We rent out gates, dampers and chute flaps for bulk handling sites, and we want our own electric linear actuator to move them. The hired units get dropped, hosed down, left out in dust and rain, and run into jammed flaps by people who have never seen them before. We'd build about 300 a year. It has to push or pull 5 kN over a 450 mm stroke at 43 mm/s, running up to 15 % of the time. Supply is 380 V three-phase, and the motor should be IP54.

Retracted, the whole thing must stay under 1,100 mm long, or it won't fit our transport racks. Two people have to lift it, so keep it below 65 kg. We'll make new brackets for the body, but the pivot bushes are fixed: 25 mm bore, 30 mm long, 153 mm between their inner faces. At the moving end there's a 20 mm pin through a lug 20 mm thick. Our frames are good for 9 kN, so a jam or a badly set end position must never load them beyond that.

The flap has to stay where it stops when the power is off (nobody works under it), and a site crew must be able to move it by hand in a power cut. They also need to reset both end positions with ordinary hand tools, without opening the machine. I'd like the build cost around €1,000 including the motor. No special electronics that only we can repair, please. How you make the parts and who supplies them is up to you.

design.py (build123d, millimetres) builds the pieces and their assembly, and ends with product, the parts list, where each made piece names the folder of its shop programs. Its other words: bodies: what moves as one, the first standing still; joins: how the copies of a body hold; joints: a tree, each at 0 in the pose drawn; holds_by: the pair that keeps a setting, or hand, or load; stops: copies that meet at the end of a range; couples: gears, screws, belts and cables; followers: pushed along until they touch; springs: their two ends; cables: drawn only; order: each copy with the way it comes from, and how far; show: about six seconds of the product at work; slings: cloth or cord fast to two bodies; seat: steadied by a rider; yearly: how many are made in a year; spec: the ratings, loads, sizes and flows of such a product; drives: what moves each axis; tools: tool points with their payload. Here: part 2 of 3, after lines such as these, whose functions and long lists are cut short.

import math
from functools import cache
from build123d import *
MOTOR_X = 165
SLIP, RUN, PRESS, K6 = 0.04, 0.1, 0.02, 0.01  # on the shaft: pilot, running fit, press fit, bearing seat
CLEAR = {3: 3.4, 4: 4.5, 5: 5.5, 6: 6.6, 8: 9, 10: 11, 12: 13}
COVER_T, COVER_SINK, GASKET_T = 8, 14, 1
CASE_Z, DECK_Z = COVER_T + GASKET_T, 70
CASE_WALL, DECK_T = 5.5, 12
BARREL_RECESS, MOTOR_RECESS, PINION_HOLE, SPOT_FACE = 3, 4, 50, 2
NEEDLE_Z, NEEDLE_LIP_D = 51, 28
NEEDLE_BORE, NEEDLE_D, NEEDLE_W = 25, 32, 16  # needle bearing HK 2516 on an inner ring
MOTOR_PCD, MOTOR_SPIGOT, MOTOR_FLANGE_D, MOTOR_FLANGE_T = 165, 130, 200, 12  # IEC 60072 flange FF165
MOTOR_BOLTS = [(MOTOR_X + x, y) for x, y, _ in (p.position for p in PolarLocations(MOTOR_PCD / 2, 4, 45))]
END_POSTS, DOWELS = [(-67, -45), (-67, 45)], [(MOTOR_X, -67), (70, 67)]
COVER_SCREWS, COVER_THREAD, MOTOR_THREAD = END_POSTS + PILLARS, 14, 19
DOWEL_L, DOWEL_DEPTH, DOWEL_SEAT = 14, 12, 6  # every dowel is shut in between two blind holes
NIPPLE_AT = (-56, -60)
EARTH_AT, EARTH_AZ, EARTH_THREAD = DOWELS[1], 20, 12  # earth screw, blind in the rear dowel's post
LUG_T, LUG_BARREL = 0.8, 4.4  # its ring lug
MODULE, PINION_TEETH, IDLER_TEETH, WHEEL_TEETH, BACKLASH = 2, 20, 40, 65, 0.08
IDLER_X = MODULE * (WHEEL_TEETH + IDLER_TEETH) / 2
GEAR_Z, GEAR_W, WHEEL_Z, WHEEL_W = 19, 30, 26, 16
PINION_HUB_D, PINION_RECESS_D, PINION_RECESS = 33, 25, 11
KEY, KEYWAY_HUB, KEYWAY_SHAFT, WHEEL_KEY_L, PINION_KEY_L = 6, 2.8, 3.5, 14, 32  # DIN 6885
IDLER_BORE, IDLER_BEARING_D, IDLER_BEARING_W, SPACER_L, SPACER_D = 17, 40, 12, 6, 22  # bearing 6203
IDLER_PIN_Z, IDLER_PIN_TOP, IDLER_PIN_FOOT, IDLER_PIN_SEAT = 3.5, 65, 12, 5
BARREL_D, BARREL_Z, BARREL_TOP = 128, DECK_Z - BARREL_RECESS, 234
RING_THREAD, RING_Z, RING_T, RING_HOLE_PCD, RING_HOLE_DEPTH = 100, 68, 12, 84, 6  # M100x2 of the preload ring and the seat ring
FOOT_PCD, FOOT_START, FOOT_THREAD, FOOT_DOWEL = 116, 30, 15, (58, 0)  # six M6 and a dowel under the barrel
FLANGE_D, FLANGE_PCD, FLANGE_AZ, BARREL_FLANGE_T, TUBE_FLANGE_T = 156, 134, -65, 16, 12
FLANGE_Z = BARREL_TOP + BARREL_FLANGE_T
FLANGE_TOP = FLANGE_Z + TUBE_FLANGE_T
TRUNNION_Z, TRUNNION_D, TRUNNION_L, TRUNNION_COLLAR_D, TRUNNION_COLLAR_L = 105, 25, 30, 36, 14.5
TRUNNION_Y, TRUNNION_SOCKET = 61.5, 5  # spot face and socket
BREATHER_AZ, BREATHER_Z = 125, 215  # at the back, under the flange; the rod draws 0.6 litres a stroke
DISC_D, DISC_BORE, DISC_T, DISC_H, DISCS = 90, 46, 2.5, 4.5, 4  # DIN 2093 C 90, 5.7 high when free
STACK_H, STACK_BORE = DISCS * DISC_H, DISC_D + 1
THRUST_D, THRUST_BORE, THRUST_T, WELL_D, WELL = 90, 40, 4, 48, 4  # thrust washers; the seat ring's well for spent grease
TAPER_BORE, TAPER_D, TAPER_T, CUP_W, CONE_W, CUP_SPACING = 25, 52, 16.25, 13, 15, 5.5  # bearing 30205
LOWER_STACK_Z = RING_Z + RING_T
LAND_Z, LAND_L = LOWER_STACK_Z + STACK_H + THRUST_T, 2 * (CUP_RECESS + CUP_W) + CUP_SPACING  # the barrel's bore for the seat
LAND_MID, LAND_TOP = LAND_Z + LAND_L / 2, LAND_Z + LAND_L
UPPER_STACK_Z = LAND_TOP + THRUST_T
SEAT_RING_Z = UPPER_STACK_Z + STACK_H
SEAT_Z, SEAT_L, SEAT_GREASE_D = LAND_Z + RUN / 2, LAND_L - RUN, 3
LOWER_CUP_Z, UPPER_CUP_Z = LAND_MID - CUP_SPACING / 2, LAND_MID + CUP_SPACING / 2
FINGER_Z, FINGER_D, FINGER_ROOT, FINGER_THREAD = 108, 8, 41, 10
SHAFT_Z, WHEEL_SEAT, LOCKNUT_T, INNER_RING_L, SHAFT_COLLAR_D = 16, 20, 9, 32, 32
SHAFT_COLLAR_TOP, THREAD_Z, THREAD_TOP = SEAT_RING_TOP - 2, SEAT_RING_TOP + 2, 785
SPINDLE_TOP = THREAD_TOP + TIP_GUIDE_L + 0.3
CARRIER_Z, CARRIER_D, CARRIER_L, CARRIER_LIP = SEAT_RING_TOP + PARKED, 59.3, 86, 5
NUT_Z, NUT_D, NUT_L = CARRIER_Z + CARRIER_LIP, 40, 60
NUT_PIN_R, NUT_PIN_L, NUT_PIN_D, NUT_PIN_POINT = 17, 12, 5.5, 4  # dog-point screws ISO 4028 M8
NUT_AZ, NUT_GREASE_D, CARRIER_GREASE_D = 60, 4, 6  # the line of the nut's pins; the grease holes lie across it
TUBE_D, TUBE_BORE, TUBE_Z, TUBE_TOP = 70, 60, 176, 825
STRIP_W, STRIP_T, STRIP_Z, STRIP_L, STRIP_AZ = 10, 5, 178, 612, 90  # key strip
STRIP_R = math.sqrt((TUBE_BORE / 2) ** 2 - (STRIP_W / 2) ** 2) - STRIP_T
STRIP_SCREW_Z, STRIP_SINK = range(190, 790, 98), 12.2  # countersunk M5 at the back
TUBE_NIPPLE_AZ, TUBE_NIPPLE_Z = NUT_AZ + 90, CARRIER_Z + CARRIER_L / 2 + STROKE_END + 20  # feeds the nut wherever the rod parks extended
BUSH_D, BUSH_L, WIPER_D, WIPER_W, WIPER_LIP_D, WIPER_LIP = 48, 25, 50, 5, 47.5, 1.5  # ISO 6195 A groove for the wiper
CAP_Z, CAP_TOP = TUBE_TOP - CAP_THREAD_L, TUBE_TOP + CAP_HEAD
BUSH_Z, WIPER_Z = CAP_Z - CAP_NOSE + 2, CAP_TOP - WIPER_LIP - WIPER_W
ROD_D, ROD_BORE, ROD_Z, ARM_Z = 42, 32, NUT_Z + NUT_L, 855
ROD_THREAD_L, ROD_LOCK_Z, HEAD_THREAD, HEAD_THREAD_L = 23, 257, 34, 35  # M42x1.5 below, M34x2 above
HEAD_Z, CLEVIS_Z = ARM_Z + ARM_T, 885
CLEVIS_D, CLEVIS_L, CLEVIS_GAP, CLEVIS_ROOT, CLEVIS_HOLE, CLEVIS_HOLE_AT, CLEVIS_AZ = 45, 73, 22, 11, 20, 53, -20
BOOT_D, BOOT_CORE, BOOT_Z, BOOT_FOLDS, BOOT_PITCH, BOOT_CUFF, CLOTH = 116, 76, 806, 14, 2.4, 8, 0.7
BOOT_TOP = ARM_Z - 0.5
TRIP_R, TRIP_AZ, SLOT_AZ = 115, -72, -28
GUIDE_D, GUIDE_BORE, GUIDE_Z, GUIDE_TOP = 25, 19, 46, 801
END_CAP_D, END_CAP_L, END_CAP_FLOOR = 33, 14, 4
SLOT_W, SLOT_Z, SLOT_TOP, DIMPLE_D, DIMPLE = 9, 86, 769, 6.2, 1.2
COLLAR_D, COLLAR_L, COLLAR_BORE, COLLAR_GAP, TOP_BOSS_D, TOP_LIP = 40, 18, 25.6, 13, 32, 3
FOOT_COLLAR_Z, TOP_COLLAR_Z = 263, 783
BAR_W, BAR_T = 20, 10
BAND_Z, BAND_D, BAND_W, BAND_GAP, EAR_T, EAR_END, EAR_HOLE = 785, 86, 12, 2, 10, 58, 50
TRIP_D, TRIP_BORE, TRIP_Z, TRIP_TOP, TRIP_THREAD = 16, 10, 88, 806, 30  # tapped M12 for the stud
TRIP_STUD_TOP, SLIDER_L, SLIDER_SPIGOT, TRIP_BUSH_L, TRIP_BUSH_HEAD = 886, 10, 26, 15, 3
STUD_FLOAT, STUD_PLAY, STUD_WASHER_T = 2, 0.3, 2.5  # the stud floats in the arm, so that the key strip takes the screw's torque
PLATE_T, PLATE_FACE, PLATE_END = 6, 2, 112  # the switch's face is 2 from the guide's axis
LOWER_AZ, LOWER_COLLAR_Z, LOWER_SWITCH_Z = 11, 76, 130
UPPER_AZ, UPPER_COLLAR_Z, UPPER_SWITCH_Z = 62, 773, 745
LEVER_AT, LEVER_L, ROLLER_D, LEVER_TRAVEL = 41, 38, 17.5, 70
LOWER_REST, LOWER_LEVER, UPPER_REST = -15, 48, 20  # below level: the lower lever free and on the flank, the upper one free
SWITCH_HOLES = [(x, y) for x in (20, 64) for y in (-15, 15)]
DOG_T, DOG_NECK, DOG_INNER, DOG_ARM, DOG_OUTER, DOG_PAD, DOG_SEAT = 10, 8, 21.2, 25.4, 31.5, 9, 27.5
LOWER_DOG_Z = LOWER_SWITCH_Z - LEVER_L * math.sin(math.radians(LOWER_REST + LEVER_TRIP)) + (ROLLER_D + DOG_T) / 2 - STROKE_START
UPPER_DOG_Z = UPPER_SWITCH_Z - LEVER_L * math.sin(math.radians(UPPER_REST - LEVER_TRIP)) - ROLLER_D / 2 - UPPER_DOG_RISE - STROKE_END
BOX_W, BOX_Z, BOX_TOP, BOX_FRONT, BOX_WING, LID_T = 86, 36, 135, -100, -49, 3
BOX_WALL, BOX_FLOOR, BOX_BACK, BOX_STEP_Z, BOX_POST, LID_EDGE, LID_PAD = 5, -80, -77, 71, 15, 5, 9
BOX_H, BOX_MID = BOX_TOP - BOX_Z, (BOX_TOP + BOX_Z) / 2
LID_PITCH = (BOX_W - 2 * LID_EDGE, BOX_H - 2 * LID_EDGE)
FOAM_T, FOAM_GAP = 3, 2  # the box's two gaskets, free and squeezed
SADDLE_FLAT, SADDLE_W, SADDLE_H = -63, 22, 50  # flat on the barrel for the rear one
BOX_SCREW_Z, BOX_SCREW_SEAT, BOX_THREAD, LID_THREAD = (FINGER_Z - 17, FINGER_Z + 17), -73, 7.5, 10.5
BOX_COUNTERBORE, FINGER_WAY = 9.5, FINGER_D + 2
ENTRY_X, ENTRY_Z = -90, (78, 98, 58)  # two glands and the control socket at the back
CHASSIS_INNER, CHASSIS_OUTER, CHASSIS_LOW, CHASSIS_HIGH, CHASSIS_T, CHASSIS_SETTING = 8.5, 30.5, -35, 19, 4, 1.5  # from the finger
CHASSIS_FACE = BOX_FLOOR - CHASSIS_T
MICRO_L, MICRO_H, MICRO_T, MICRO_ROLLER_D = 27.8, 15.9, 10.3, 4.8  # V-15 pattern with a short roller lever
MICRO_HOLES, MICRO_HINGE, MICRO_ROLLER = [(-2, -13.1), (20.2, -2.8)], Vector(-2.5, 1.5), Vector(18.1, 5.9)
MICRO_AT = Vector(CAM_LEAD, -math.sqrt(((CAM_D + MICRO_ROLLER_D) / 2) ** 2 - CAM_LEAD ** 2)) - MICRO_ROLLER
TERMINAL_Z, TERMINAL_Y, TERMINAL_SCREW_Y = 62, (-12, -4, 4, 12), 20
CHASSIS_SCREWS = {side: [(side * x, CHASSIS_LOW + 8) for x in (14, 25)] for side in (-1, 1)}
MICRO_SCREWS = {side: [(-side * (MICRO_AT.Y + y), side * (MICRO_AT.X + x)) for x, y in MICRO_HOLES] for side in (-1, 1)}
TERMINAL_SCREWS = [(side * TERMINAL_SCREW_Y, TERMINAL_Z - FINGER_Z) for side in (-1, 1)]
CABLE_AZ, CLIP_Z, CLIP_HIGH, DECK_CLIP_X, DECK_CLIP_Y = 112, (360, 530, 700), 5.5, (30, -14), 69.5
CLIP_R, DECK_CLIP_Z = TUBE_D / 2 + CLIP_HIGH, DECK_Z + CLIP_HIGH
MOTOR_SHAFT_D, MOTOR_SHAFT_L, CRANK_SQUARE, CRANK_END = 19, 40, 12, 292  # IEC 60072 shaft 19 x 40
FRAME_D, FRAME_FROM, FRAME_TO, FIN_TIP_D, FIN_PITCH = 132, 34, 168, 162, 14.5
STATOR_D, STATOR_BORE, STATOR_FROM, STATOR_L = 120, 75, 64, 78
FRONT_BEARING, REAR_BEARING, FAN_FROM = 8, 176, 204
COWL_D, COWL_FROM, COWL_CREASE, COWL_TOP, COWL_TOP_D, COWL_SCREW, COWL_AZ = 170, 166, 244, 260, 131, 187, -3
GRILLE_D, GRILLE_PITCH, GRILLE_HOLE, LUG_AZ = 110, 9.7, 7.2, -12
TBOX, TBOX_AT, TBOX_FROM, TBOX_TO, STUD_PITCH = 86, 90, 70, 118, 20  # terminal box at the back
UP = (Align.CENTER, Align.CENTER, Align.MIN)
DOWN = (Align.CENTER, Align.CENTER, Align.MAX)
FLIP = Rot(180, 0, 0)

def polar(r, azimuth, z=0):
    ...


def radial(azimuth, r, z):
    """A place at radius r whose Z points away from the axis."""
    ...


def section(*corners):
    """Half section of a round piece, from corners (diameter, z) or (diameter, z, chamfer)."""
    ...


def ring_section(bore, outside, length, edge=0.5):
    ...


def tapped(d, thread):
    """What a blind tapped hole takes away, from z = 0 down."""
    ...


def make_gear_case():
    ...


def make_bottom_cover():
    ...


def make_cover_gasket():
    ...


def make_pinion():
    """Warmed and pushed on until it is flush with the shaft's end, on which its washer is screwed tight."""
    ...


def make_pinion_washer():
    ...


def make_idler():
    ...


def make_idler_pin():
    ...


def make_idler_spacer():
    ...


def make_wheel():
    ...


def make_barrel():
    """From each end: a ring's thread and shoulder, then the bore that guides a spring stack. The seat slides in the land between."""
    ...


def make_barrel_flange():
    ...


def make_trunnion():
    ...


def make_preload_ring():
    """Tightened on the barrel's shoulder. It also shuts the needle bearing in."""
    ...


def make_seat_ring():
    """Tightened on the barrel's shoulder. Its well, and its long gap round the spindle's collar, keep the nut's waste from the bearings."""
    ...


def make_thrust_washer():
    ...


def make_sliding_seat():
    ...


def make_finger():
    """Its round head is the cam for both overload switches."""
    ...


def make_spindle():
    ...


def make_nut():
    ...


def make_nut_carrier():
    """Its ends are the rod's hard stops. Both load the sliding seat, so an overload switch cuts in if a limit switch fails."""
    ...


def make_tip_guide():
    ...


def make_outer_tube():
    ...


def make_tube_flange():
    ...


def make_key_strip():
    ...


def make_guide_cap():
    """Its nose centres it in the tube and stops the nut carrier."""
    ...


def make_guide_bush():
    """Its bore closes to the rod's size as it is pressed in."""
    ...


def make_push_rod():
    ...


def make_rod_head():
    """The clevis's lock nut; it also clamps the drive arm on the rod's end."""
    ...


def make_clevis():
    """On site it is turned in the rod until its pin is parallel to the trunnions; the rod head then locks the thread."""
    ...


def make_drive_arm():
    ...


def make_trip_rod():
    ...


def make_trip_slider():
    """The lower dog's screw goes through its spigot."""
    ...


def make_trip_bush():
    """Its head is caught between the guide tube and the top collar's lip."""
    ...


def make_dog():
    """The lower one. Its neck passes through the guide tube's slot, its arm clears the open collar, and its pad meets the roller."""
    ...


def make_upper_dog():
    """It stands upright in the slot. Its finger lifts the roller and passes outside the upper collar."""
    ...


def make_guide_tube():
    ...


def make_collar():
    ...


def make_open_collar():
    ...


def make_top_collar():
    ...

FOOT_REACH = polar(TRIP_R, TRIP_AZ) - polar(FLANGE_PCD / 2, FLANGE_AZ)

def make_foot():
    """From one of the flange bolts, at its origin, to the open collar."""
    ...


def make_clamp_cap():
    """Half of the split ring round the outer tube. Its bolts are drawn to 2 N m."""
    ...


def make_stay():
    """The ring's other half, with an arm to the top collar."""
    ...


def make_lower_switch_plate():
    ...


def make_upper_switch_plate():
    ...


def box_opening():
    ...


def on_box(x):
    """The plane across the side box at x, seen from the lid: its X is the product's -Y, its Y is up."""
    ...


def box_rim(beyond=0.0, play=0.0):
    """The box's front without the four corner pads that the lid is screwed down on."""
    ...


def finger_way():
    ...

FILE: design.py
def make_side_box():
    """Its origin is the middle of the lid's seat."""
    floor, finger = BOX_FRONT - BOX_FLOOR, FINGER_Z - BOX_MID
    with BuildPart() as box:
        Box(BOX_W, BOX_H, BOX_WING - BOX_FRONT, align=DOWN)
        with Locations((0, 0, BOX_FRONT)):  # saddle on the barrel, with a channel for its gasket
            Cylinder(BARREL_D / 2 - RUN / 2, BOX_H, rotation=(90, 0, 0), mode=Mode.SUBTRACT)
            Box(SADDLE_W, BOX_H, FOAM_GAP - SADDLE_FLAT, align=UP, mode=Mode.SUBTRACT)
        with Locations((0, BOX_STEP_Z - BOX_MID, BOX_FRONT - BOX_BACK)):  # clears the gear case
            Box(BOX_W, BOX_H, BOX_W, align=(Align.CENTER, Align.MAX, Align.MAX), mode=Mode.SUBTRACT)
        extrude(box_opening(), floor, mode=Mode.SUBTRACT)
        extrude(box_rim(), -FOAM_GAP, mode=Mode.SUBTRACT)
        extrude(Pos(0, finger) * finger_way(), BOX_FRONT / 2, mode=Mode.SUBTRACT)
        with GridLocations(*LID_PITCH, 2, 2):
            add(tapped(4, LID_THREAD), mode=Mode.SUBTRACT)
        with Locations(*[(0, z - BOX_MID, floor) for z in BOX_SCREW_Z]):
            CounterBoreHole(CLEAR[5] / 2, BOX_COUNTERBORE / 2, BOX_SCREW_SEAT - BOX_FLOOR)
        with Locations(*[(x, finger + y, floor) for x, y in CHASSIS_SCREWS[-1] + CHASSIS_SCREWS[1]]):
            add(tapped(4, LID_THREAD), mode=Mode.SUBTRACT)
        with Locations(*[Pos(-BOX_W / 2, z - BOX_MID, BOX_FRONT - ENTRY_X) * Rot(0, -90, 0) for z in ENTRY_Z]):
            Hole(6, BOX_WALL + 2)  # M12x1.5
    return box.part


def make_box_lid():
    with BuildPart() as lid:
        with BuildSketch():
            RectangleRounded(BOX_W, BOX_H, 2)
        extrude(amount=LID_T)
        with GridLocations(*LID_PITCH, 2, 2):
            Hole(CLEAR[4] / 2)
    return lid.part


def make_lid_gasket():
    with BuildPart() as gasket:
        extrude(box_rim(play=0.3), FOAM_T)
        extrude(box_opening(), FOAM_T, mode=Mode.SUBTRACT)
    return gasket.part


def make_saddle_gasket():
    """Closes round the finger's slot and both screws; its origin is on the finger."""
    with BuildPart() as gasket:
        with BuildSketch():
            RectangleRounded(SADDLE_W - 1, SADDLE_H, 2)
            add(finger_way(), mode=Mode.SUBTRACT)
        extrude(amount=FOAM_T)
        with Locations(*[(0, z - FINGER_Z) for z in BOX_SCREW_Z]):
            Hole(CLEAR[5] / 2)
    return gasket.part


def chassis(side, holes, shelf=False):
    """Carries one overload switch; its origin is on the finger, and its slots set the thrust at which the switch opens."""
    inner, outer, terminal = side * CHASSIS_INNER, side * CHASSIS_OUTER, TERMINAL_Z - FINGER_Z
    foot = [(inner, CHASSIS_LOW), (outer, CHASSIS_LOW)]
    if shelf:  # for the terminal strip
        end = -side * (TERMINAL_SCREW_Y + 5)
        foot = [(inner, terminal + 8), (end, terminal + 8), (end, terminal - 8), (outer, terminal - 8)]
    with BuildPart() as plate:
        with BuildSketch() as outline:
            Polygon((outer, CHASSIS_HIGH), (inner, CHASSIS_HIGH), *foot, align=None)
            fillet(outline.vertices(), 3)
            with Locations(*CHASSIS_SCREWS[side]):
                SlotCenterToCenter(2 * CHASSIS_SETTING, CLEAR[4], rotation=90, mode=Mode.SUBTRACT)
        extrude(amount=CHASSIS_T, dir=(0, 0, 1))
        with Locations(*holes):
            Hole(1.5)  # M3
    return plate.part


def make_push_chassis():
    return chassis(-1, MICRO_SCREWS[-1] + TERMINAL_SCREWS, shelf=True)


def make_pull_chassis():
    return chassis(1, MICRO_SCREWS[1])


# ---------------------------------------------------------------- bought: the motor
LUGS = [COWL_AZ + 120 * k for k in range(3)]
ON_TBOX = Plane((0, TBOX_FROM, TBOX_AT), x_dir=(-1, 0, 0), z_dir=(0, 1, 0))  # its Y is up


def make_motor_flange():
    t, hub = MOTOR_FLANGE_T, FRONT_BEARING
    with BuildPart() as flange:
        revolve(section((35, 1), (116, 1), (116, -3.5), (MOTOR_SPIGOT - SLIP, -3.5, 0.5), (MOTOR_SPIGOT - SLIP, 0), (MOTOR_FLANGE_D, 0, 1),
                        (MOTOR_FLANGE_D, t, 1.5), (140, t, 2), (140, FRAME_FROM - 6), (FRAME_D, FRAME_FROM), (STATOR_D, FRAME_FROM), (STATOR_D, t),
                        (60, t), (58, hub + 14), (47, hub + 14), (47, hub), (35, hub)), Axis.Z)
        with PolarLocations(MOTOR_PCD / 2, 4, 45):
            Hole(6)
        with Locations(*[polar(72, LUG_AZ + turn, 22) for turn in range(0, 360, 90)]):  # lugs and heads of the tie bolts
            Cylinder(9, FRAME_FROM - 22, align=UP)
            Cylinder(5, 5, align=DOWN)
    return flange.part


def make_motor_frame():
    length = FRAME_TO - FRAME_FROM
    with BuildPart() as frame:
        with BuildSketch(Plane.XY.offset(FRAME_FROM)):
            with PolarLocations(0, 2, 0, 180):  # four groups of parallel fins
                with GridLocations(FIN_PITCH, 0, 7, 1):
                    Rectangle(4, FIN_TIP_D)
        extrude(amount=length)
        revolve(section((0, FRAME_FROM + 3), (FRAME_D + 6, FRAME_FROM + 3), (FIN_TIP_D - 0.5, FRAME_FROM + 12), (FIN_TIP_D - 0.5, FRAME_TO - 1),
                        (0, FRAME_TO - 1)), Axis.Z, mode=Mode.INTERSECT)
        with Locations((0, 0, FRAME_FROM)):
            Cylinder(FRAME_D / 2, length, align=UP)
            with PolarLocations(72, 4, LUG_AZ):
                Cylinder(8.5, 12, align=UP)
        with Locations(ON_TBOX):
            Box(TBOX + 6, TBOX + 6, 20, align=UP, mode=Mode.SUBTRACT)
            Box(TBOX, TBOX, 30, align=DOWN)
            with Locations((0, -32)):  # way of the winding leads
                Box(50, 12, 30, align=DOWN, mode=Mode.SUBTRACT)
        Hole(STATOR_D / 2)
    return frame.part


def make_motor_shield():
    top = REAR_BEARING + 14
    with BuildPart() as shield:
        revolve(section((STATOR_D, FRAME_TO), (FRAME_D + 2, FRAME_TO), (FRAME_D, top + 5, 6), (21, top + 5), (21, top), (47, top), (47, REAR_BEARING),
                        (58, REAR_BEARING), (60, top - 1), (STATOR_D - 6, top - 1), (STATOR_D, top - 4)), Axis.Z)
        with Locations(*[radial(azimuth, 62, COWL_SCREW - 2) for azimuth in LUGS]):
            Box(14, 12, COWL_D / 2 - 63.3, align=UP)
    return shield.part


def make_motor_stator():
    with BuildPart() as stator:
        with BuildSketch(Plane.XY.offset(STATOR_FROM)):
            Circle(STATOR_D / 2)
            Circle(STATOR_BORE / 2, mode=Mode.SUBTRACT)
            with PolarLocations(45.5, 24):
                Rectangle(13, 6, mode=Mode.SUBTRACT)
        extrude(amount=STATOR_L)
    return stator.part


def make_motor_winding():
    with BuildPart() as winding:
        with BuildSketch(Plane.XY.offset(STATOR_FROM - 3)):
            with PolarLocations(45.5, 24):
                Rectangle(13, 6)
        extrude(amount=STATOR_L + 6)
        with BuildSketch(Plane.XZ):
            with Locations((46.5, STATOR_FROM - 12), (46.5, STATOR_FROM + STATOR_L + 12)):
                RectangleRounded(17, 21, 5)
        revolve(axis=Axis.Z)
    return winding.part


def make_motor_rotor():
    a, b, d = STATOR_FROM, STATOR_FROM + STATOR_L, STATOR_BORE - 0.6
    with BuildPart() as rotor:
        revolve(section((26, a), (50, a), (54, a - 10), (70, a - 10), (72, a), (d, a), (d, b), (72, b), (70, b + 10), (54, b + 10), (50, b), (26, b)), Axis.Z)
    return rotor.part


def make_motor_shaft():
    # The hand crank is a loose accessory and left off
    square = CRANK_END - 17
    with BuildPart() as shaft:
        revolve(section((0, -MOTOR_SHAFT_L), (MOTOR_SHAFT_D, -MOTOR_SHAFT_L, 0.5), (MOTOR_SHAFT_D, 0), (20, 0), (20, FRONT_BEARING + 14),
                        (26, FRONT_BEARING + 14), (26, REAR_BEARING), (20, REAR_BEARING), (20, FAN_FROM), (18, FAN_FROM), (18, square, 1), (15, square),
                        (15, CRANK_END, 1.2), (0, CRANK_END)), Axis.Z)
        with BuildSketch(Plane.XY.offset(square)):  # square for the hand crank
            Circle(10)
            Rectangle(CRANK_SQUARE, CRANK_SQUARE, mode=Mode.SUBTRACT)
        extrude(amount=20, mode=Mode.SUBTRACT)
        with BuildSketch(Plane.YZ.offset(MOTOR_SHAFT_D / 2 - KEYWAY_SHAFT)):
            with Locations((0, -MOTOR_SHAFT_L / 2)):
                SlotOverall(PINION_KEY_L, KEY, rotation=90)
        extrude(amount=KEY, mode=Mode.SUBTRACT)
        with Locations(Pos(0, 0, -MOTOR_SHAFT_L) * FLIP):
            add(tapped(6, 16), mode=Mode.SUBTRACT)
    return shaft.part


def make_motor_fan():
    z = FAN_FROM
    with BuildPart() as fan:
        revolve(section((18, z), (126, z - 3), (126, z - 1), (32, z + 4), (30, z + 26), (18, z + 26)), Axis.Z)
        with BuildSketch(Plane.XZ):
            Polygon((14, z + 2), (62, z - 2), (70, z), (70, z + 30), (56, z + 40), (30, z + 36), (14, z + 22), align=None)
        blade = extrude(amount=1, both=True, mode=Mode.PRIVATE)
        with PolarLocations(0, 8):
            add(blade)
    return fan.part


def make_motor_cowl():
    top, rim = COWL_TOP, GRILLE_D + 8
    holes = [p for p in GridLocations(GRILLE_PITCH, GRILLE_PITCH, 11, 11) if 19 < p.position.length < (GRILLE_D - GRILLE_HOLE) / 2]
    with BuildPart() as cowl:
        with BuildSketch(Plane.XZ) as half:
            add(Plane.XZ.to_local_coords(section((COWL_D - 2, COWL_FROM), (COWL_D, COWL_FROM), (COWL_D, COWL_CREASE - 1), (COWL_TOP_D + 1, top),
                                                 (rim + 5, top), (rim, top - 2), (30, top - 2), (30, top - 3), (rim + 0.6, top - 3),
                                                 (rim + 5.6, top - 1), (COWL_TOP_D + 0.2, top - 1), (COWL_D - 2, COWL_CREASE - 1.5))))
            fillet(half.vertices().filter_by(lambda v: abs(v.Y - COWL_CREASE) < 2), 7)
            fillet(half.vertices().filter_by(lambda v: v.Y > top - 2 and abs(v.X - COWL_TOP_D / 2) < 1), 4)
        revolve(axis=Axis.Z)
        with BuildSketch(Plane.XY.offset(top)):
            with Locations(*[Rot(0, 0, LUG_AZ) * p for p in holes]):
                Rectangle(GRILLE_HOLE, GRILLE_HOLE)
        extrude(amount=-5, mode=Mode.SUBTRACT)
    return cowl.part


def make_motor_seal():
    """Radial lip seal 20 x 35 x 6; its lip is drawn as it stands free."""
    with BuildPart() as seal:
        revolve(section((21, 0), (35.2, 0, 0.5), (35.2, 6), (32, 6), (32, 2), (24, 2), (23, 5.5), (20.5, 5.5), (18.4, 4), (21, 2)), Axis.Z)
    return seal.part


def make_motor_rear_seal():
    """V-ring on the shaft between the shield and the fan; its lip is drawn just clear of the shield."""
    z = REAR_BEARING + 19.1
    with BuildPart() as seal:
        revolve(section((20, z + 1.5), (31, z), (31, z + 0.6), (23, z + 2), (28, z + 3), (28, z + 6), (20, z + 6)), Axis.Z)
    return seal.part


def make_motor_screw():
    # Only the head of each of the motor's own screws
    with BuildPart() as head:
        Cylinder(4.5, 3.2, align=UP)
        fillet(head.edges().sort_by(Axis.Z)[-1], 2)
        with Locations((0, 0, 3.2)):
            with PolarLocations(0, 2, 0, 180):
                Box(4.4, 1, 1.8, align=DOWN, mode=Mode.SUBTRACT)
    return head.part


def make_motor_terminal_box():
    high = TBOX_TO - TBOX_FROM
    with BuildPart() as box:
        with BuildSketch():
            RectangleRounded(TBOX, TBOX, 8)
        extrude(amount=high)
        with BuildSketch(Plane.XY.offset(3)):
            RectangleRounded(TBOX - 7, TBOX - 7, 5)
            with GridLocations(TBOX - 13, TBOX - 13, 2, 2):
                Circle(5.5, mode=Mode.SUBTRACT)
        extrude(amount=high, mode=Mode.SUBTRACT)
        with Locations((0, -32)):
            Box(50, 12, 6, mode=Mode.SUBTRACT)
        with Locations((20, 32, 3)):  # earth screw
            Cylinder(4, 6, align=UP)
        with Locations(Pos(TBOX / 2, -25, 10) * Rot(0, 90, 0)):  # outside earth screw
            Cylinder(4, 3, align=UP)
        with Locations(Pos(TBOX / 2, 0, 30) * Rot(0, 90, 0)):
            Hole(10, 5)  # M20x1.5
    return box.part


def make_motor_terminal_lid():
    with BuildPart() as lid:
        with BuildSketch():
            RectangleRounded(TBOX, TBOX, 8)
        extrude(amount=3)
        with BuildSketch(Plane.XY.offset(3)):
            RectangleRounded(TBOX - 18, TBOX - 18, 12)
        extrude(amount=6, taper=30)
    return lid.part


def make_motor_terminal_block():
    with BuildPart() as block:
        Box(2 * STUD_PITCH + 14, STUD_PITCH + 14, 10, align=UP)
        with Locations((0, 0, 10)):
            with GridLocations(STUD_PITCH, 0, 2, 1):
                Box(2, STUD_PITCH - 10, 5, align=UP)
    return block.part


def make_motor_stud():
    with BuildPart() as stud:
        with BuildSketch():
            RegularPolygon(4, 6)
        extrude(amount=4)
        Cylinder(2, 12, align=UP)
    return stud.part


def make_motor_star_link():
    with BuildPart() as link:
        with BuildSketch():
            SlotCenterToCenter(2 * STUD_PITCH, 8)
        extrude(amount=1)
        with GridLocations(STUD_PITCH, 0, 3, 1):
            Hole(2)
    return link.part


# ---------------------------------------------------------------- bought: switches, sockets, bellows
def make_limit_switch():
    """Its origin is the lever's axis on the mounting face."""
    with BuildPart() as switch:
        with Locations((42, 0, 0)):
            Box(58, 42, 28, align=UP)
        with Locations((0.5, 0, 2)):
            Box(27, 28, 26, align=UP)
        fillet(switch.edges().filter_by(Axis.Z).filter_by(lambda e: abs(e.center().Y) > 15 or e.center().X < 0), 3)
        entry = Pos(71, 0, 15) * Rot(0, 90, 0)
        extrude(entry * hexagon(21), 5)  # nut of the cable entry
        with Locations(entry):
            Cylinder(12.5, 1.5, align=UP)
            with Locations((0, 0, 5)):
                Hole(3.2, 22)
        with Locations(*[Pos(-13, y, z) * Rot(0, -90, 0) for y in (-9, 9) for z in (6, 24)]):  # screws of the head
            Cylinder(2.4, 1, align=UP)
        with Locations((0, 0, 28)):
            Hole(3.5, 12)
        with Locations(*SWITCH_HOLES):
            Hole(CLEAR[4] / 2)
    return switch.part


def make_limit_switch_cover():
    with BuildPart() as cover:
        with BuildSketch():
            with Locations((42, 0)):
                RectangleRounded(58, 42, 3)
        extrude(amount=3)
        with BuildSketch(Plane.XY.offset(3)):
            with Locations((42, 0)):
                RectangleRounded(32, 34, 2)
        extrude(amount=1, taper=30)
        with Locations(*SWITCH_HOLES):
            Hole(CLEAR[4] / 2)
    return cover.part


def make_limit_switch_lever():
    with BuildPart() as lever:
        revolve(section((0, 17), (6.9, 17), (6.9, 28.5), (14, 28.5), (14, 37, 1), (7, 37), (7, 39, 0.6), (0, 39)), Axis.Z)
        with BuildSketch(Plane.XY.offset(31.5)):
            SlotCenterPoint((-LEVER_L / 2, 0), (0, 0), 10)
        extrude(amount=3)
        with Locations((-LEVER_L, 0, 22.5)):
            Cylinder(3, 13.5, align=UP)
        with Locations((8, 0, 34.25)):  # clamp of the hub, and its screw
            Box(8, 8, 5.5)
            with Locations((1, 0, 0)):
                Cylinder(2.5, 12, rotation=(90, 0, 0))
    return lever.part


def make_limit_switch_roller():
    with BuildPart() as roller:
        revolve(ring_section(6, ROLLER_D, 7.5, 0.6), Axis.Z)
    return roller.part


def make_microswitch():
    """Its origin is on the face under the lever, which stands toward +Y."""
    with BuildPart() as switch:
        with BuildSketch():
            with Locations((9.1, -MICRO_H / 2)):
                RectangleRounded(MICRO_L, MICRO_H, 2)
            with Locations(MICRO_HINGE):
                Circle(2)
        extrude(amount=MICRO_T / 2, both=True)
        with Locations((26, -6), (26, -13)):  # NC and COM tabs
            Box(8, 0.8, 4.8)
        with Locations(MICRO_HINGE):
            Box(6, 5, 4.5, mode=Mode.SUBTRACT)
            Hole(0.75)
        with Locations(*MICRO_HOLES):
            Hole(1.55)
    return switch.part


def make_microswitch_lever():
    # Lever and roller as one
    with BuildPart() as lever:
        with BuildSketch():
            SlotCenterPoint((MICRO_HINGE + MICRO_ROLLER) / 2, MICRO_HINGE, 0.8)
            with Locations(MICRO_HINGE):
                Circle(1.2)
            with Locations(MICRO_ROLLER):
                Circle(MICRO_ROLLER_D / 2)
        extrude(amount=2.2, both=True)
        with Locations(MICRO_HINGE):
            Cylinder(0.7, MICRO_T - 1)
    return lever.part


def make_terminal_strip():
    with BuildPart() as strip:
        Box(2 * TERMINAL_SCREW_Y + 8, 16, 6.5, align=UP)
        with Locations(*[(y, 0) for y in TERMINAL_Y]):
            Box(6.5, 16, 12, align=UP)
            with GridLocations(0, 8, 1, 2):
                with Locations((0, 0, 12)):
                    Hole(1.8, 3)
        with Locations(*[Pos(y, side * 8, 5) * Rot(90, 0, 0) for y in TERMINAL_Y for side in (-1, 1)]):
            Hole(1.5, 6)
        with GridLocations(2 * TERMINAL_SCREW_Y, 0, 2, 1):
            Hole(CLEAR[3] / 2)
    return strip.part


def panel_socket(thread, across, shell, length):
    with BuildPart() as socket:
        with BuildSketch():
            RegularPolygon(across / 2, 6, major_radius=False)
        extrude(amount=4)
        Cylinder(thread / 2, 7, align=DOWN)
        Cylinder(shell / 2, length, align=UP)
        with Locations((0, 0, length)):
            Hole(shell / 2 - 1.8, length - 6)
            with Locations((shell / 2 - 1.8, 0)):  # its key
                Box(2, 1.5, length - 6, align=DOWN)
        with Locations((0, 0, 6)):
            with PolarLocations(shell / 5, 4, 45):
                Cylinder(shell / 24, length - 9, align=UP)
        with Locations((0, 0, -7)):  # room for the cores' ends
            Hole(thread / 2 - 1.5, 6)
    return socket.part


def make_gland():
    with BuildPart() as gland:
        with BuildSketch():
            RegularPolygon(7.5, 6, major_radius=False)
        extrude(amount=3.5)
        revolve(section((0, -8), (12, -8), (12, 5.5), (16.7, 5.5), (16.7, 16), (15.9, 17), (12, 22), (0, 22)), Axis.Z)
        Hole(3.2)
    return gland.part


def cable_clip(base_r, width):
    """Its origin is on the cable's axis; its base lies toward -X, on a round of base_r or on a flat."""
    with BuildPart() as clip:
        with BuildSketch():
            with Locations((-CLIP_HIGH, 0)):
                Rectangle(5, width)
            Circle(4.6)
            Circle(3, mode=Mode.SUBTRACT)
            Rectangle(6, 4, align=(Align.MIN, Align.CENTER), mode=Mode.SUBTRACT)
            with Locations((-CLIP_HIGH, 0)):
                if base_r:
                    Circle(base_r, align=(Align.MAX, Align.CENTER), mode=Mode.SUBTRACT)
                else:
                    Rectangle(5, width, align=(Align.MAX, Align.CENTER), mode=Mode.SUBTRACT)
        extrude(amount=7, both=True)
    return clip.part


def make_earth_washer():
    with BuildPart() as toothed:
        add(washer(5.3, 10, LUG_T))
        with PolarLocations(5, 12):
            Box(2.6, 0.8, LUG_T, align=UP, mode=Mode.SUBTRACT)
    return toothed.part


def make_earth_lug():
    with BuildPart() as lug:
        with BuildSketch():
            Circle(5)
            Rectangle(10, 3, align=(Align.MIN, Align.CENTER))
        extrude(amount=LUG_T)
        with Locations(radial(0, 7, LUG_BARREL / 2)):
            Cylinder(LUG_BARREL / 2, 7, align=UP)
            with Locations((0, 0, 7)):
                Hole(1.5, 5)
        with Locations((0, 0, LUG_T)):
            Hole(2.65, LUG_T)
    return lug.part


def make_breather():
    with BuildPart() as breather:
        extrude(hexagon(13), 5)
        revolve(section((5, -7), (10, -7, 0.6), (10, 7, 1), (0, 7), (0, 4), (5, 4)), Axis.Z)
        with Locations((0, 0, 4)):
            Cylinder(2.5, 5, align=DOWN, mode=Mode.SUBTRACT)
    return breather.part


def make_nipple():
    with BuildPart() as nipple:
        with BuildSketch():
            RegularPolygon(5.5, 6, major_radius=False)
        extrude(amount=6)
        revolve(section((0, -4.5), (10, -4.5), (10, 6), (9, 9), (5, 12), (5, 13), (6.5, 14.5), (6.5, 16), (4.5, 18), (0, 18)), Axis.Z)
        with Locations((0, 0, 18)):
            Hole(1.2, 1.5)
    return nipple.part


def make_end_cap():
    """Water and dust from the guide tube's slot leave by its hole. It is drawn as it stands free."""
    with BuildPart() as cap:
        revolve(section((10, 0), (END_CAP_D, 0), (END_CAP_D, END_CAP_L, 1), (GUIDE_D - 0.8, END_CAP_L, 0.8), (GUIDE_D - 0.8, END_CAP_FLOOR),
                        (10, END_CAP_FLOOR)), Axis.Z)
        fillet(cap.edges().group_by(Axis.Z)[0].sort_by(SortBy.RADIUS)[-1], 3)
    return cap.part


def make_bellows():
    """Folded up; the last three folds taper to the cuff on the rod."""
    folds = [(BOOT_D, BOOT_CORE, BOOT_PITCH)] * BOOT_FOLDS + [(110, 72, 3), (103, 66, 3), (96, 60, 3)]
    outer, inner, z = [], [], 0
    for crest, valley, pitch in folds:
        outer += [(crest, z + pitch / 2 - CLOTH), (crest, z + pitch / 2 + CLOTH), (valley + 3, z + pitch)]
        inner += [(crest - 3, z + pitch / 2), (valley, z + pitch - CLOTH), (valley, z + pitch + CLOTH)]
        z += pitch
    top, cuff = BOOT_TOP - BOOT_Z, ROD_D - RUN + 2 * CLOTH
    outer += [(88, top - 4.2), (88, top - 2.6), (54, z + 0.7), (52, top - BOOT_CUFF + CLOTH), (cuff, top - BOOT_CUFF + CLOTH)]
    inner[-1:] = [(84, top - 3.5), (55.5, z - 0.1), (53.5, top - BOOT_CUFF), (cuff, top - BOOT_CUFF)]
    with BuildPart() as bellows:
        revolve(section((TUBE_D + 0.4, CLOTH), (TUBE_D + 0.4, 0), (TUBE_D + 2 * CLOTH, 0), *outer, *reversed(inner)), Axis.Z)
    return bellows.part


def bellows_cuff(d):
    return washer(d, d + 2 * CLOTH, BOOT_CUFF)


def band_clamp(d):
    with BuildPart() as clamp:
        with BuildSketch():
            Circle(d / 2 + CLOTH + 0.6)
            with Locations((d / 2 + CLOTH + 1.5, 0)):
                Rectangle(3, 6)
            Circle(d / 2 + CLOTH, mode=Mode.SUBTRACT)
        extrude(amount=7)
    return clamp.part


# ---------------------------------------------------------------- bought: bearings, springs, seals, fasteners
# Balls, rollers and needles are drawn as one with a ring of their bearing
def plain_ring(bore, outside, width, edge=0.3):
    with BuildPart() as ring:
        revolve(ring_section(bore, outside, width, edge), Axis.Z)
    return ring.part


def ball_bearing(bore, outside, width, split):
    """Inner and outer ring."""
    return plain_ring(bore, split, width), plain_ring(split + 0.1, outside, width)


def make_taper_cup():
    with BuildPart() as cup:
        revolve(section((43.5, 0), (TAPER_D, 0, 1), (TAPER_D, CUP_W, 0.3), (49.5, CUP_W)), Axis.Z)
    return cup.part


def make_taper_cone():
    low = TAPER_T - CONE_W
    with BuildPart() as cone:
        revolve(section((TAPER_BORE, low, 0.3), (43.45 + 6 * low / CUP_W, low), (49.45, CUP_W), (38, CUP_W + 1.5), (38, TAPER_T),
                        (TAPER_BORE, TAPER_T, 1)), Axis.Z)
    return cone.part


def make_disc_stack():
    # Four discs in series at their fitted height, drawn as one solid
    rise, outer, inner = DISC_H - DISC_T, [], []
    for z in (0, 2 * DISC_H):
        outer += [(DISC_D, z + DISC_T), (DISC_BORE + 2, z + DISC_H), (DISC_D, z + DISC_H + rise)]
        inner += [(DISC_D - 2, z), (DISC_BORE, z + rise), (DISC_BORE, z + DISC_H + DISC_T)]
    with BuildPart() as stack:
        revolve(section((DISC_D, 0), *outer, (DISC_D, STACK_H), (DISC_D - 2, STACK_H), *reversed(inner)), Axis.Z)
    return stack.part


def make_wiper():
    """As it stands free: its groove and the rod squeeze it by a fifth."""
    d = WIPER_D + 0.4
    with BuildPart() as wiper:
        revolve(section((ROD_D + 2, 0), (d, 0, 0.5), (d, WIPER_W), (WIPER_LIP_D - 0.5, WIPER_W), (ROD_D + 1, WIPER_W + 3), (ROD_D - 1.4, WIPER_W + 3),
                        (ROD_D + 2, 3)), Axis.Z)
    return wiper.part


def locknut(thread, outside):
    with BuildPart() as nut:
        revolve(ring_section(thread, outside, LOCKNUT_T, 0.6), Axis.Z)
        with PolarLocations(outside / 2, 4):
            Box(4, 4, LOCKNUT_T, align=UP, mode=Mode.SUBTRACT)
    return nut.part


def parallel_key(length):
    with BuildPart() as key:
        with BuildSketch(Plane.YZ):
            SlotOverall(length, KEY, rotation=90)
        extrude(amount=KEY)
    return key.part


def dowel(d, length):
    with BuildPart() as pin:
        revolve(section((0, 0), (d, 0, d / 10), (d, length, d / 10), (0, length)), Axis.Z)
    return pin.part


def shank(d, length):
    return (0, -length), (d, -length, min(0.12 * d, 0.6))


def hexagon(across, z=0):
    with BuildSketch(Plane.XY.offset(z)) as outline:
        RegularPolygon(across / 2, 6, major_radius=False)
    return outline.sketch


def cap_screw(d, length):
    head, key = {4: (7, 3), 5: (8.5, 4), 6: (10, 5), 10: (16, 8)}[d]
    with BuildPart() as screw:
        revolve(section(*shank(d, length), (d, 0), (head, 0), (head, d, d / 10), (0, d)), Axis.Z)
        extrude(hexagon(key, d), -0.55 * d, mode=Mode.SUBTRACT)
    return screw.part


def threaded_rod(d, length):
    with BuildPart() as stud:
        revolve(section(*shank(d, length), (d, 0), (0, 0)), Axis.Z)
    return stud.part


def countersunk_screw(d, length):
    head, key = 2.24 * d, {5: 3, 6: 4}[d]
    with BuildPart() as screw:
        revolve(section(*shank(d, length), (d, (d - head) / 2), (head, 0), (0, 0)), Axis.Z)
        extrude(hexagon(key), -0.43 * d, mode=Mode.SUBTRACT)
    return screw.part


def make_nut_pin():
    neck = NUT_PIN_POINT - NUT_PIN_L
    with BuildPart() as screw:
        revolve(section(*shank(NUT_PIN_D, NUT_PIN_L), (NUT_PIN_D, neck), (8, neck, 0.6), (8, 0, 0.6), (0, 0)), Axis.Z)
        extrude(hexagon(4), -4, mode=Mode.SUBTRACT)
    return screw.part


def set_screw(length):
    with BuildPart() as screw:
        revolve(section(*shank(6, length), (6, 0), (0, 0)), Axis.Z)
        extrude(hexagon(3), -3.1, mode=Mode.SUBTRACT)
    return screw.part


def pan_screw(d, length):
    head, high = {3: (5.6, 2.4), 4: (8, 3.1), 5: (9.5, 3.7)}[d]
    with BuildPart() as screw:
        revolve(section(*shank(d, length), (d, 0), (head, 0), (head, high), (0, high)), Axis.Z)
        fillet(screw.edges().sort_by(Axis.Z)[-1], 0.55 * high)
        with Locations((0, 0, high)):
            with PolarLocations(0, 2, 0, 180):
                Box(d, d / 5, 0.55 * high, align=DOWN, mode=Mode.SUBTRACT)
    return screw.part


def hex_nut(d, across, high):
    with BuildPart() as nut:
        extrude(hexagon(across), high)
        revolve(section((d, 0), (across - 0.1, 0), (1.2 * across, 0.08 * across), (1.2 * across, high - 0.08 * across), (across - 0.1, high),
                        (d, high)), Axis.Z, mode=Mode.INTERSECT)
    return nut.part


def make_lock_nut():
    with BuildPart() as nut:
        add(hex_nut(6, 10, 5.2))
        revolve(section((6, 5.2), (9.4, 5.2), (9.4, 7, 0.7), (6, 7)), Axis.Z)
    return nut.part


def hex_bolt(d, length):
    across, high = {6: (10, 4), 8: (13, 5.3), 10: (16, 6.4)}[d]
    with BuildPart() as bolt:
        add(hex_nut(d, across, high))
        revolve(section(*shank(d, length), (d, high), (0, high)), Axis.Z)
    return bolt.part


def washer(bore, outside, thick):
    with BuildPart() as disc:
        Cylinder(outside / 2, thick, align=UP)
        Hole(bore / 2)
    return disc.part


# ---------------------------------------------------------------- places
def at(z, turn=0):
    return Pos(0, 0, z) * Rot(0, 0, turn)


def switch_place(azimuth, z):
    """On the face of a switch plate at the lever's axis: X along the plate, Y up."""
    return GUIDE * at(z, azimuth) * Pos(LEVER_AT, -PLATE_FACE, 0) * Rot(90, 0, 0)


def plate_place(azimuth, z):
    return GUIDE * at(z, azimuth) * Pos(0, PLATE_T - PLATE_FACE, 0) * Rot(90, 0, 0)


GUIDE = Pos(polar(TRIP_R, TRIP_AZ))
MOTOR = Pos(MOTOR_X, 0, DECK_Z)
EARTH_POINT = Pos(*EARTH_AT) * at(DECK_Z, EARTH_AZ)
TERMINALS = MOTOR * ON_TBOX.location
IDLER = Pos(IDLER_X, 0, 0)
SWITCHES = [switch_place(LOWER_AZ, LOWER_SWITCH_Z), switch_place(UPPER_AZ, UPPER_SWITCH_Z)]
LEVERS = [SWITCHES[0] * Rot(0, 0, LOWER_LEVER), SWITCHES[1] * Rot(0, 0, UPPER_REST)]
CHASSIS = on_box(CHASSIS_FACE).location * Pos(0, FINGER_Z - BOX_MID)
MICROS = [CHASSIS * at(MICRO_T / 2, side * 90) * Pos(MICRO_AT) for side in (-1, 1)]
ENTRIES = [Pos(ENTRY_X, BOX_W / 2, z) * Rot(-90, 0, 0) for z in ENTRY_Z]
SQUEEZED = at((FOAM_GAP - FOAM_T) / 2)  # a gasket at its free thickness, in the middle of its gap
BAND = at(BAND_Z, TRIP_AZ)
EARS = [BAND * Pos(0, y, BAND_W / 2) * Rot(0, 90, 0) for y in (-EAR_HOLE, EAR_HOLE)]
SWITCH_COLLARS = [GUIDE * radial(azimuth + 180, 0, z) for azimuth, z in ((LOWER_AZ, LOWER_COLLAR_Z), (UPPER_AZ, UPPER_COLLAR_Z))]

if __name__ == "__main__":
    trunnion, spacer, stack, cup, cone = make_trunnion(), make_idler_spacer(), make_disc_stack(), make_taper_cup(), make_taper_cone()
    collar, nipple, gland, clip, deck_clip = make_collar(), make_nipple(), make_gland(), cable_clip(TUBE_D / 2, 14), cable_clip(0, 10)
    switch, switch_cover, lever, roller = make_limit_switch(), make_limit_switch_cover(), make_limit_switch_lever(), make_limit_switch_roller()
    micro, micro_lever, motor_screw, stud = make_microswitch(), make_microswitch_lever(), make_motor_screw(), make_motor_stud()
    idler_inner, idler_outer = ball_bearing(IDLER_BORE, IDLER_BEARING_D, IDLER_BEARING_W, 24.4)
    motor_inner, motor_outer = ball_bearing(20, 47, 14, 28.6)
    idler_bearings = [IDLER * at(z) for z in (GEAR_Z, GEAR_Z + GEAR_W - IDLER_BEARING_W)]
    motor_bearings = [MOTOR * at(z) for z in (FRONT_BEARING, REAR_BEARING)]
    tapers = [at(LOWER_CUP_Z) * FLIP, at(UPPER_CUP_Z)]
    flange_bolts = PolarLocations(FLANGE_PCD / 2, 6, FLANGE_AZ).locations
    thrust_washer, nut_pin, sunk_5x10 = make_thrust_washer(), make_nut_pin(), countersunk_screw(5, 10)
    dowel_14, grub_8, washer_10, washer_12 = dowel(6, DOWEL_L), set_screw(8), washer(10.5, 20, 2), washer(13, 24, STUD_WASHER_T)
    cap_4x35, cap_5x16, cap_6x20, sunk_6x20 = cap_screw(4, 35), cap_screw(5, 16), cap_screw(6, 20), countersunk_screw(6, 20)
    hex_6x16, hex_6x30, hex_8x25, hex_10x30 = hex_bolt(6, 16), hex_bolt(6, 30), hex_bolt(8, 25), hex_bolt(10, 30)
    lock_nut, thin_nut = make_lock_nut(), hex_nut(6, 10, 3)
    pan_3x10, pan_3x14, pan_4x12, pan_4x35 = pan_screw(3, 10), pan_screw(3, 14), pan_screw(4, 12), pan_screw(4, 35)
    assembly = Compound(children=[
        at(CASE_Z) * make_gear_case(),  # Gear case-1
        at(0) * make_bottom_cover(),  # Bottom cover-1

        at(COVER_T) * make_cover_gasket(),  # Cover gasket-1
        *[Pos(x, y, 0.28) * FLIP * sunk_6x20 for x, y in COVER_SCREWS],  # Cover screw
        *[Pos(x, y, COVER_T - DOWEL_SEAT + 1) * dowel_14 for x, y in DOWELS],  # Dowel
        Pos(*FOOT_DOWEL, BARREL_Z - DOWEL_SEAT + 1) * dowel_14,  # Dowel-3
        Pos(*NIPPLE_AT, DECK_Z) * nipple,  # Grease nipple-1
        radial(TUBE_NIPPLE_AZ, TUBE_D / 2, TUBE_NIPPLE_Z) * nipple,  # Grease nipple-2
        radial(BREATHER_AZ, BARREL_D / 2, LAND_MID) * nipple,  # Grease nipple-3
        EARTH_POINT * make_earth_washer(),  # Earth washer-1
        EARTH_POINT * at(LUG_T) * make_earth_lug(),  # Earth lug-1
        EARTH_POINT * at(2 * LUG_T) * pan_screw(5, 12),  # Earth screw-1
        at(NEEDLE_Z) * plain_ring(NEEDLE_BORE + SLIP, NEEDLE_D, NEEDLE_W, 0.6),  # Needle bearing-1
        Pos(MOTOR_X, 0, GEAR_Z) * make_pinion(),  # Pinion-1
        MOTOR * Pos(MOTOR_SHAFT_D / 2 - KEYWAY_SHAFT, 0, -MOTOR_SHAFT_L / 2) * parallel_key(PINION_KEY_L),  # Pinion key-1
        Pos(MOTOR_X, 0, GEAR_Z + PINION_RECESS) * FLIP * make_pinion_washer(),  # Pinion washer-1
        Pos(MOTOR_X, 0, GEAR_Z + PINION_RECESS - 3) * FLIP * cap_screw(6, 16),  # Pinion screw-1
        IDLER * at(GEAR_Z, 180 / IDLER_TEETH) * make_idler(),  # Idler-1
        IDLER * at(IDLER_PIN_Z) * make_idler_pin(),  # Idler pin-1
        *[place * idler_inner for place in idler_bearings],  # Idler bearing inner
        *[place * idler_outer for place in idler_bearings],  # Idler bearing outer
        *[place * at(IDLER_BEARING_W) * spacer for place in idler_bearings],  # Idler spacer
        at(WHEEL_Z) * make_wheel(),  # Wheel-1
        Pos(WHEEL_SEAT / 2 - KEYWAY_SHAFT, 0, WHEEL_Z + WHEEL_W / 2 + 1) * parallel_key(WHEEL_KEY_L),  # Wheel key-1
        at(WHEEL_Z - LOCKNUT_T) * locknut(WHEEL_SEAT, 32),  # Wheel locknut-1
        at(WHEEL_Z + WHEEL_W) * plain_ring(WHEEL_SEAT, NEEDLE_BORE, INNER_RING_L, 0.5),  # Needle bearing ring-1
        at(BARREL_Z) * make_barrel(),  # Barrel-1
        radial(BREATHER_AZ, BARREL_D / 2, BREATHER_Z) * make_breather(),  # Breather-1
        at(BARREL_TOP, FLANGE_AZ) * make_barrel_flange(),  # Barrel flange-1
        *[radial(azimuth, TRUNNION_Y, TRUNNION_Z) * trunnion for azimuth in (270, 90)],  # Trunnion
        *[at(DECK_Z - DECK_T + SPOT_FACE) * p * FLIP * cap_6x20 for p in PolarLocations(FOOT_PCD / 2, 6, FOOT_START)],  # Barrel screw
        at(RING_Z) * make_preload_ring(),  # Preload ring-1
        at(SEAT_RING_Z) * make_seat_ring(),  # Seat ring-1
        *[at(z) * stack for z in (LOWER_STACK_Z, UPPER_STACK_Z)],  # Disc spring stack
        *[at(z) * thrust_washer for z in (LAND_Z - THRUST_T, LAND_TOP)],  # Thrust washer
        at(SEAT_Z) * make_sliding_seat(),  # Sliding seat-1
        radial(180, FINGER_ROOT, FINGER_Z) * make_finger(),  # Finger-1
        *[place * cup for place in tapers],  # Taper bearing cup
        *[place * cone for place in tapers],  # Taper bearing cone
        at(LOWER_CUP_Z - TAPER_T - LOCKNUT_T) * locknut(TAPER_BORE, 38),  # Bearing locknut-1
        at(SHAFT_Z) * make_spindle(),  # Spindle-1
        at(THREAD_TOP) * make_tip_guide(),  # Tip guide-1
        at(SPINDLE_TOP) * washer_10,  # Tip washer-1
        at(SPINDLE_TOP + 2) * cap_screw(10, 20),  # Tip screw-1
        at(NUT_Z, NUT_AZ) * make_nut(),  # Nut-1
        at(CARRIER_Z) * make_nut_carrier(),  # Nut carrier-1
        *[radial(azimuth, NUT_PIN_R + NUT_PIN_L, NUT_Z + NUT_L / 2) * nut_pin for azimuth in (NUT_AZ, NUT_AZ + 180)],  # Nut pin
        radial(STRIP_AZ + 180, ROD_D / 2 + 8, ROD_LOCK_Z) * grub_8,  # Set screw-1
        at(ROD_Z) * make_push_rod(),  # Push rod-1
        at(ARM_Z, TRIP_AZ) * make_drive_arm(),  # Drive arm-1
        at(HEAD_Z) * make_rod_head(),  # Rod head-1
        at(CLEVIS_Z, CLEVIS_AZ) * make_clevis(),  # Clevis-1
        at(TUBE_Z) * make_outer_tube(),  # Outer tube-1
        at(FLANGE_Z) * make_tube_flange(),  # Tube flange-1
        at(STRIP_Z, STRIP_AZ) * Pos(STRIP_R + STRIP_T / 2, 0, 0) * make_key_strip(),  # Key strip-1
        *[radial(STRIP_AZ, TUBE_D / 2 - 0.5, z) * sunk_5x10 for z in STRIP_SCREW_Z],  # Strip screw
        *[at(FLANGE_TOP) * p * hex_8x25 for p in flange_bolts[1:]],  # Flange bolt
        at(FLANGE_TOP + BAR_T) * flange_bolts[0] * hex_bolt(8, 35),  # Foot bolt-1
        at(CAP_Z) * make_guide_cap(),  # Guide cap-1
        at(BUSH_Z) * make_guide_bush(),  # Guide bush-1
        at(WIPER_Z) * make_wiper(),  # Wiper-1
        at(BOOT_Z) * make_bellows(),  # Bellows-1
        at(BOOT_Z - BOOT_CUFF) * bellows_cuff(TUBE_D),  # Bellows tube cuff-1
        at(BOOT_TOP - BOOT_CUFF) * bellows_cuff(ROD_D - RUN),  # Bellows rod cuff-1
        at(BOOT_Z - BOOT_CUFF + 0.5, CABLE_AZ) * band_clamp(TUBE_D),  # Tube cuff clamp-1
        at(BOOT_TOP - 7, CABLE_AZ) * band_clamp(ROD_D - RUN),  # Rod cuff clamp-1
        GUIDE * at(GUIDE_Z, SLOT_AZ) * make_guide_tube(),  # Guide tube-1
        GUIDE * at(GUIDE_Z - END_CAP_FLOOR) * make_end_cap(),  # End cap-1
        GUIDE * at(GUIDE_TOP) * make_trip_bush(),  # Trip bush-1
        GUIDE * at(TRIP_Z, SLOT_AZ) * make_trip_rod(),  # Trip rod-1
        GUIDE * at(TRIP_Z, SLOT_AZ) * make_trip_slider(),  # Trip slider-1
        GUIDE * at(TRIP_STUD_TOP) * threaded_rod(12, 100),  # Trip stud-1
        GUIDE * at(ARM_Z - STUD_PLAY - STUD_WASHER_T - 6) * hex_nut(12, 18, 6),  # Trip rod thin nut-1
        *[GUIDE * at(z) * washer_12 for z in (ARM_Z - STUD_PLAY - STUD_WASHER_T, HEAD_Z)],  # Stud washer
        GUIDE * at(HEAD_Z + STUD_WASHER_T) * hex_nut(12, 18, 10.8),  # Trip rod nut-1
        GUIDE * at(LOWER_DOG_Z, SLOT_AZ) * make_dog(),  # Dog-1
        GUIDE * at(UPPER_DOG_Z, SLOT_AZ) * Rot(90, 0, 0) * make_upper_dog(),  # Upper dog-1
        *[GUIDE * radial(SLOT_AZ, DOG_SEAT, z) * cap_4x35 for z in (LOWER_DOG_Z, UPPER_DOG_Z)],  # Dog screw
        Plane(polar(FLANGE_PCD / 2, FLANGE_AZ, FLANGE_TOP), FOOT_REACH, (0, 0, 1)).location * make_foot(),  # Foot-1
        GUIDE * at(FOOT_COLLAR_Z, SLOT_AZ) * make_open_collar(),  # Open collar-1
        GUIDE * radial(SLOT_AZ + 180, GUIDE_D / 2 - DIMPLE + 8, FOOT_COLLAR_Z + COLLAR_L / 2) * grub_8,  # Set screw-2
        BAND * make_stay(),  # Stay-1
        BAND * Rot(0, 0, 180) * make_clamp_cap(),  # Clamp cap-1
        *[ear * at(BAND_GAP / 2 + EAR_T) * hex_6x30 for ear in EARS],  # Clamp bolt
        *[ear * FLIP * at(BAND_GAP / 2 + EAR_T) * lock_nut for ear in EARS],  # Clamp nut
        GUIDE * at(TOP_COLLAR_Z, TRIP_AZ + 90) * make_top_collar(),  # Top collar-1
        GUIDE * radial(TRIP_AZ - 90, GUIDE_D / 2 + 8, TOP_COLLAR_Z + COLLAR_L / 2) * grub_8,  # Set screw-3
        GUIDE * at(LOWER_COLLAR_Z - COLLAR_L / 2, LOWER_AZ) * collar,  # Collar-1
        GUIDE * at(UPPER_COLLAR_Z - COLLAR_L / 2, UPPER_AZ) * collar,  # Collar-2
        *[place * at(GUIDE_D / 2 + 16) * hex_6x16 for place in SWITCH_COLLARS],  # Collar screw
        *[place * at(COLLAR_D / 2) * thin_nut for place in SWITCH_COLLARS],  # Collar nut
        plate_place(LOWER_AZ, LOWER_COLLAR_Z) * make_lower_switch_plate(),  # Lower switch plate-1
        plate_place(UPPER_AZ, UPPER_COLLAR_Z) * make_upper_switch_plate(),  # Upper switch plate-1
        *[place * switch for place in SWITCHES],  # Limit switch
        *[place * at(28) * switch_cover for place in SWITCHES],  # Limit switch cover
        *[place * lever for place in LEVERS],  # Limit switch lever
        *[place * Pos(-LEVER_L, 0, 23) * roller for place in LEVERS],  # Limit switch roller
        *[place * Pos(x, y, 31) * pan_4x35 for place in SWITCHES for x, y in SWITCH_HOLES],  # Switch screw
        *[at(z, CABLE_AZ) * Pos(CLIP_R, 0) * clip for z in CLIP_Z],  # Cable clip
        *[Pos(x, DECK_CLIP_Y, DECK_CLIP_Z) * Rot(0, -90, 0) * deck_clip for x in DECK_CLIP_X],  # Deck clip
        on_box(SADDLE_FLAT).location * Pos(0, FINGER_Z - BOX_MID) * SQUEEZED * make_saddle_gasket(),  # Saddle gasket-1
        on_box(BOX_FRONT).location * make_side_box(),  # Side box-1
        *[radial(180, -BOX_SCREW_SEAT, z) * cap_5x16 for z in BOX_SCREW_Z],  # Box screw
        CHASSIS * at(-CHASSIS_T) * make_push_chassis(),  # Push chassis-1
        CHASSIS * at(-CHASSIS_T) * make_pull_chassis(),  # Pull chassis-1
        *[CHASSIS * Pos(x, y) * pan_4x12 for x, y in CHASSIS_SCREWS[-1] + CHASSIS_SCREWS[1]],  # Chassis screw
        *[place * micro for place in MICROS],  # Microswitch
        *[place * micro_lever for place in MICROS],  # Microswitch lever
        *[CHASSIS * Pos(x, y, MICRO_T) * pan_3x14 for x, y in MICRO_SCREWS[-1] + MICRO_SCREWS[1]],  # Microswitch screw
        CHASSIS * Pos(0, TERMINAL_Z - FINGER_Z) * make_terminal_strip(),  # Terminal strip-1
        *[CHASSIS * Pos(x, y, 6.5) * pan_3x10 for x, y in TERMINAL_SCREWS],  # Terminal strip screw
        *[place * gland for place in ENTRIES[:2]],  # Gland
        ENTRIES[2] * panel_socket(12, 15, 12, 15),  # Control socket-1
        on_box(BOX_FRONT + FOAM_GAP).location * SQUEEZED * make_lid_gasket(),  # Lid gasket-1
        on_box(BOX_FRONT).location * make_box_lid(),  # Box lid-1
        *[on_box(BOX_FRONT - LID_T).location * p * pan_4x12 for p in GridLocations(*LID_PITCH, 2, 2)],  # Lid screw
        MOTOR * make_motor_flange(),  # Motor flange-1
        MOTOR * make_motor_frame(),  # Motor frame-1
        MOTOR * make_motor_shield(),  # Motor shield-1
        MOTOR * make_motor_stator(),  # Motor stator-1
        MOTOR * make_motor_winding(),  # Motor winding-1
        MOTOR * make_motor_rotor(),  # Motor rotor-1
        MOTOR * make_motor_shaft(),  # Motor shaft-1
        MOTOR * make_motor_fan(),  # Motor fan-1
        MOTOR * make_motor_cowl(),  # Motor cowl-1
        *[place * motor_inner for place in motor_bearings],  # Motor bearing inner
        *[place * motor_outer for place in motor_bearings],  # Motor bearing outer
        MOTOR * at(1) * make_motor_seal(),  # Motor seal-1
        MOTOR * make_motor_rear_seal(),  # Motor rear seal-1
        *[MOTOR * radial(azimuth, COWL_D / 2, COWL_SCREW) * motor_screw for azimuth in LUGS],  # Motor screw
        *[TERMINALS * at(TBOX_TO - TBOX_FROM + 3) * p * motor_screw for p in GridLocations(TBOX - 13, TBOX - 13, 2, 2)],  # Motor screw
        TERMINALS * make_motor_terminal_box(),  # Motor terminal box-1
        TERMINALS * at(TBOX_TO - TBOX_FROM) * make_motor_terminal_lid(),  # Motor terminal lid-1
        TERMINALS * at(3) * make_motor_terminal_block(),  # Motor terminal block-1
        *[TERMINALS * at(13) * p * stud for p in GridLocations(STUD_PITCH, STUD_PITCH, 3, 2)],  # Motor stud
        TERMINALS * Pos(0, STUD_PITCH / 2, 17) * make_motor_star_link(),  # Motor star link-1
        TERMINALS * Pos(TBOX / 2, 0, 30) * Rot(0, 90, 0) * panel_socket(20, 25, 23, 22),  # Power socket-1
        *[Pos(x, y, DECK_Z + MOTOR_FLANGE_T) * washer_10 for x, y in MOTOR_BOLTS],  # Motor washer
        *[Pos(x, y, DECK_Z + MOTOR_FLANGE_T + 2) * hex_10x30 for x, y in MOTOR_BOLTS],  # Motor bolt
    ])


# ---------------------------------------------------------------- the product
def made(name, material, finish, *threads):
    return {name: {"folder": name.lower().replace(" ", "_"), "material": material, "finish": finish, **({"threads": list(threads)} if threads else {})}}


def bought(what, material, finish, grams, *threads):
    return {"bought": what, "material": material, "finish": finish, "grams": grams, **({"threads": list(threads)} if threads else {})}


def thread(male, d, pitch, start, end):
    return {"male": male, "d": d, "pitch": pitch, "from": [0, 0, start], "to": [0, 0, end]}


def each(name, count, first=1):
    return [f"{name}-{k}" for k in range(first, first + count)]


def put(copies, way=None, travel=None, **more):
    return {"put": [copies] if isinstance(copies, str) else copies, **({"from": list(way), "travel": travel} if way else {}), **more}


def cable(d, finish, *corners):
    """A cable on the frame along straight runs, with a bend of 3.3 diameters' radius at each corner."""
    corners = [Vector(c) for c in corners]
    runs = [(b - a).normalized() for a, b in zip(corners, corners[1:])]
    points = [(corners[0], runs[0])]
    for corner, before, after in zip(corners[1:], runs, runs[1:]):
        lead = 3.3 * d * math.tan(math.radians(before.get_angle(after)) / 2)
        points += [(corner - before * lead, before), (corner + after * lead, after)]
    points.append((corners[-1], runs[-1]))
    return {"d": d, "finish": finish, "through": [["frame", [round(v, 2) for v in p], [round(v, 3) for v in way]] for p, way in points]}
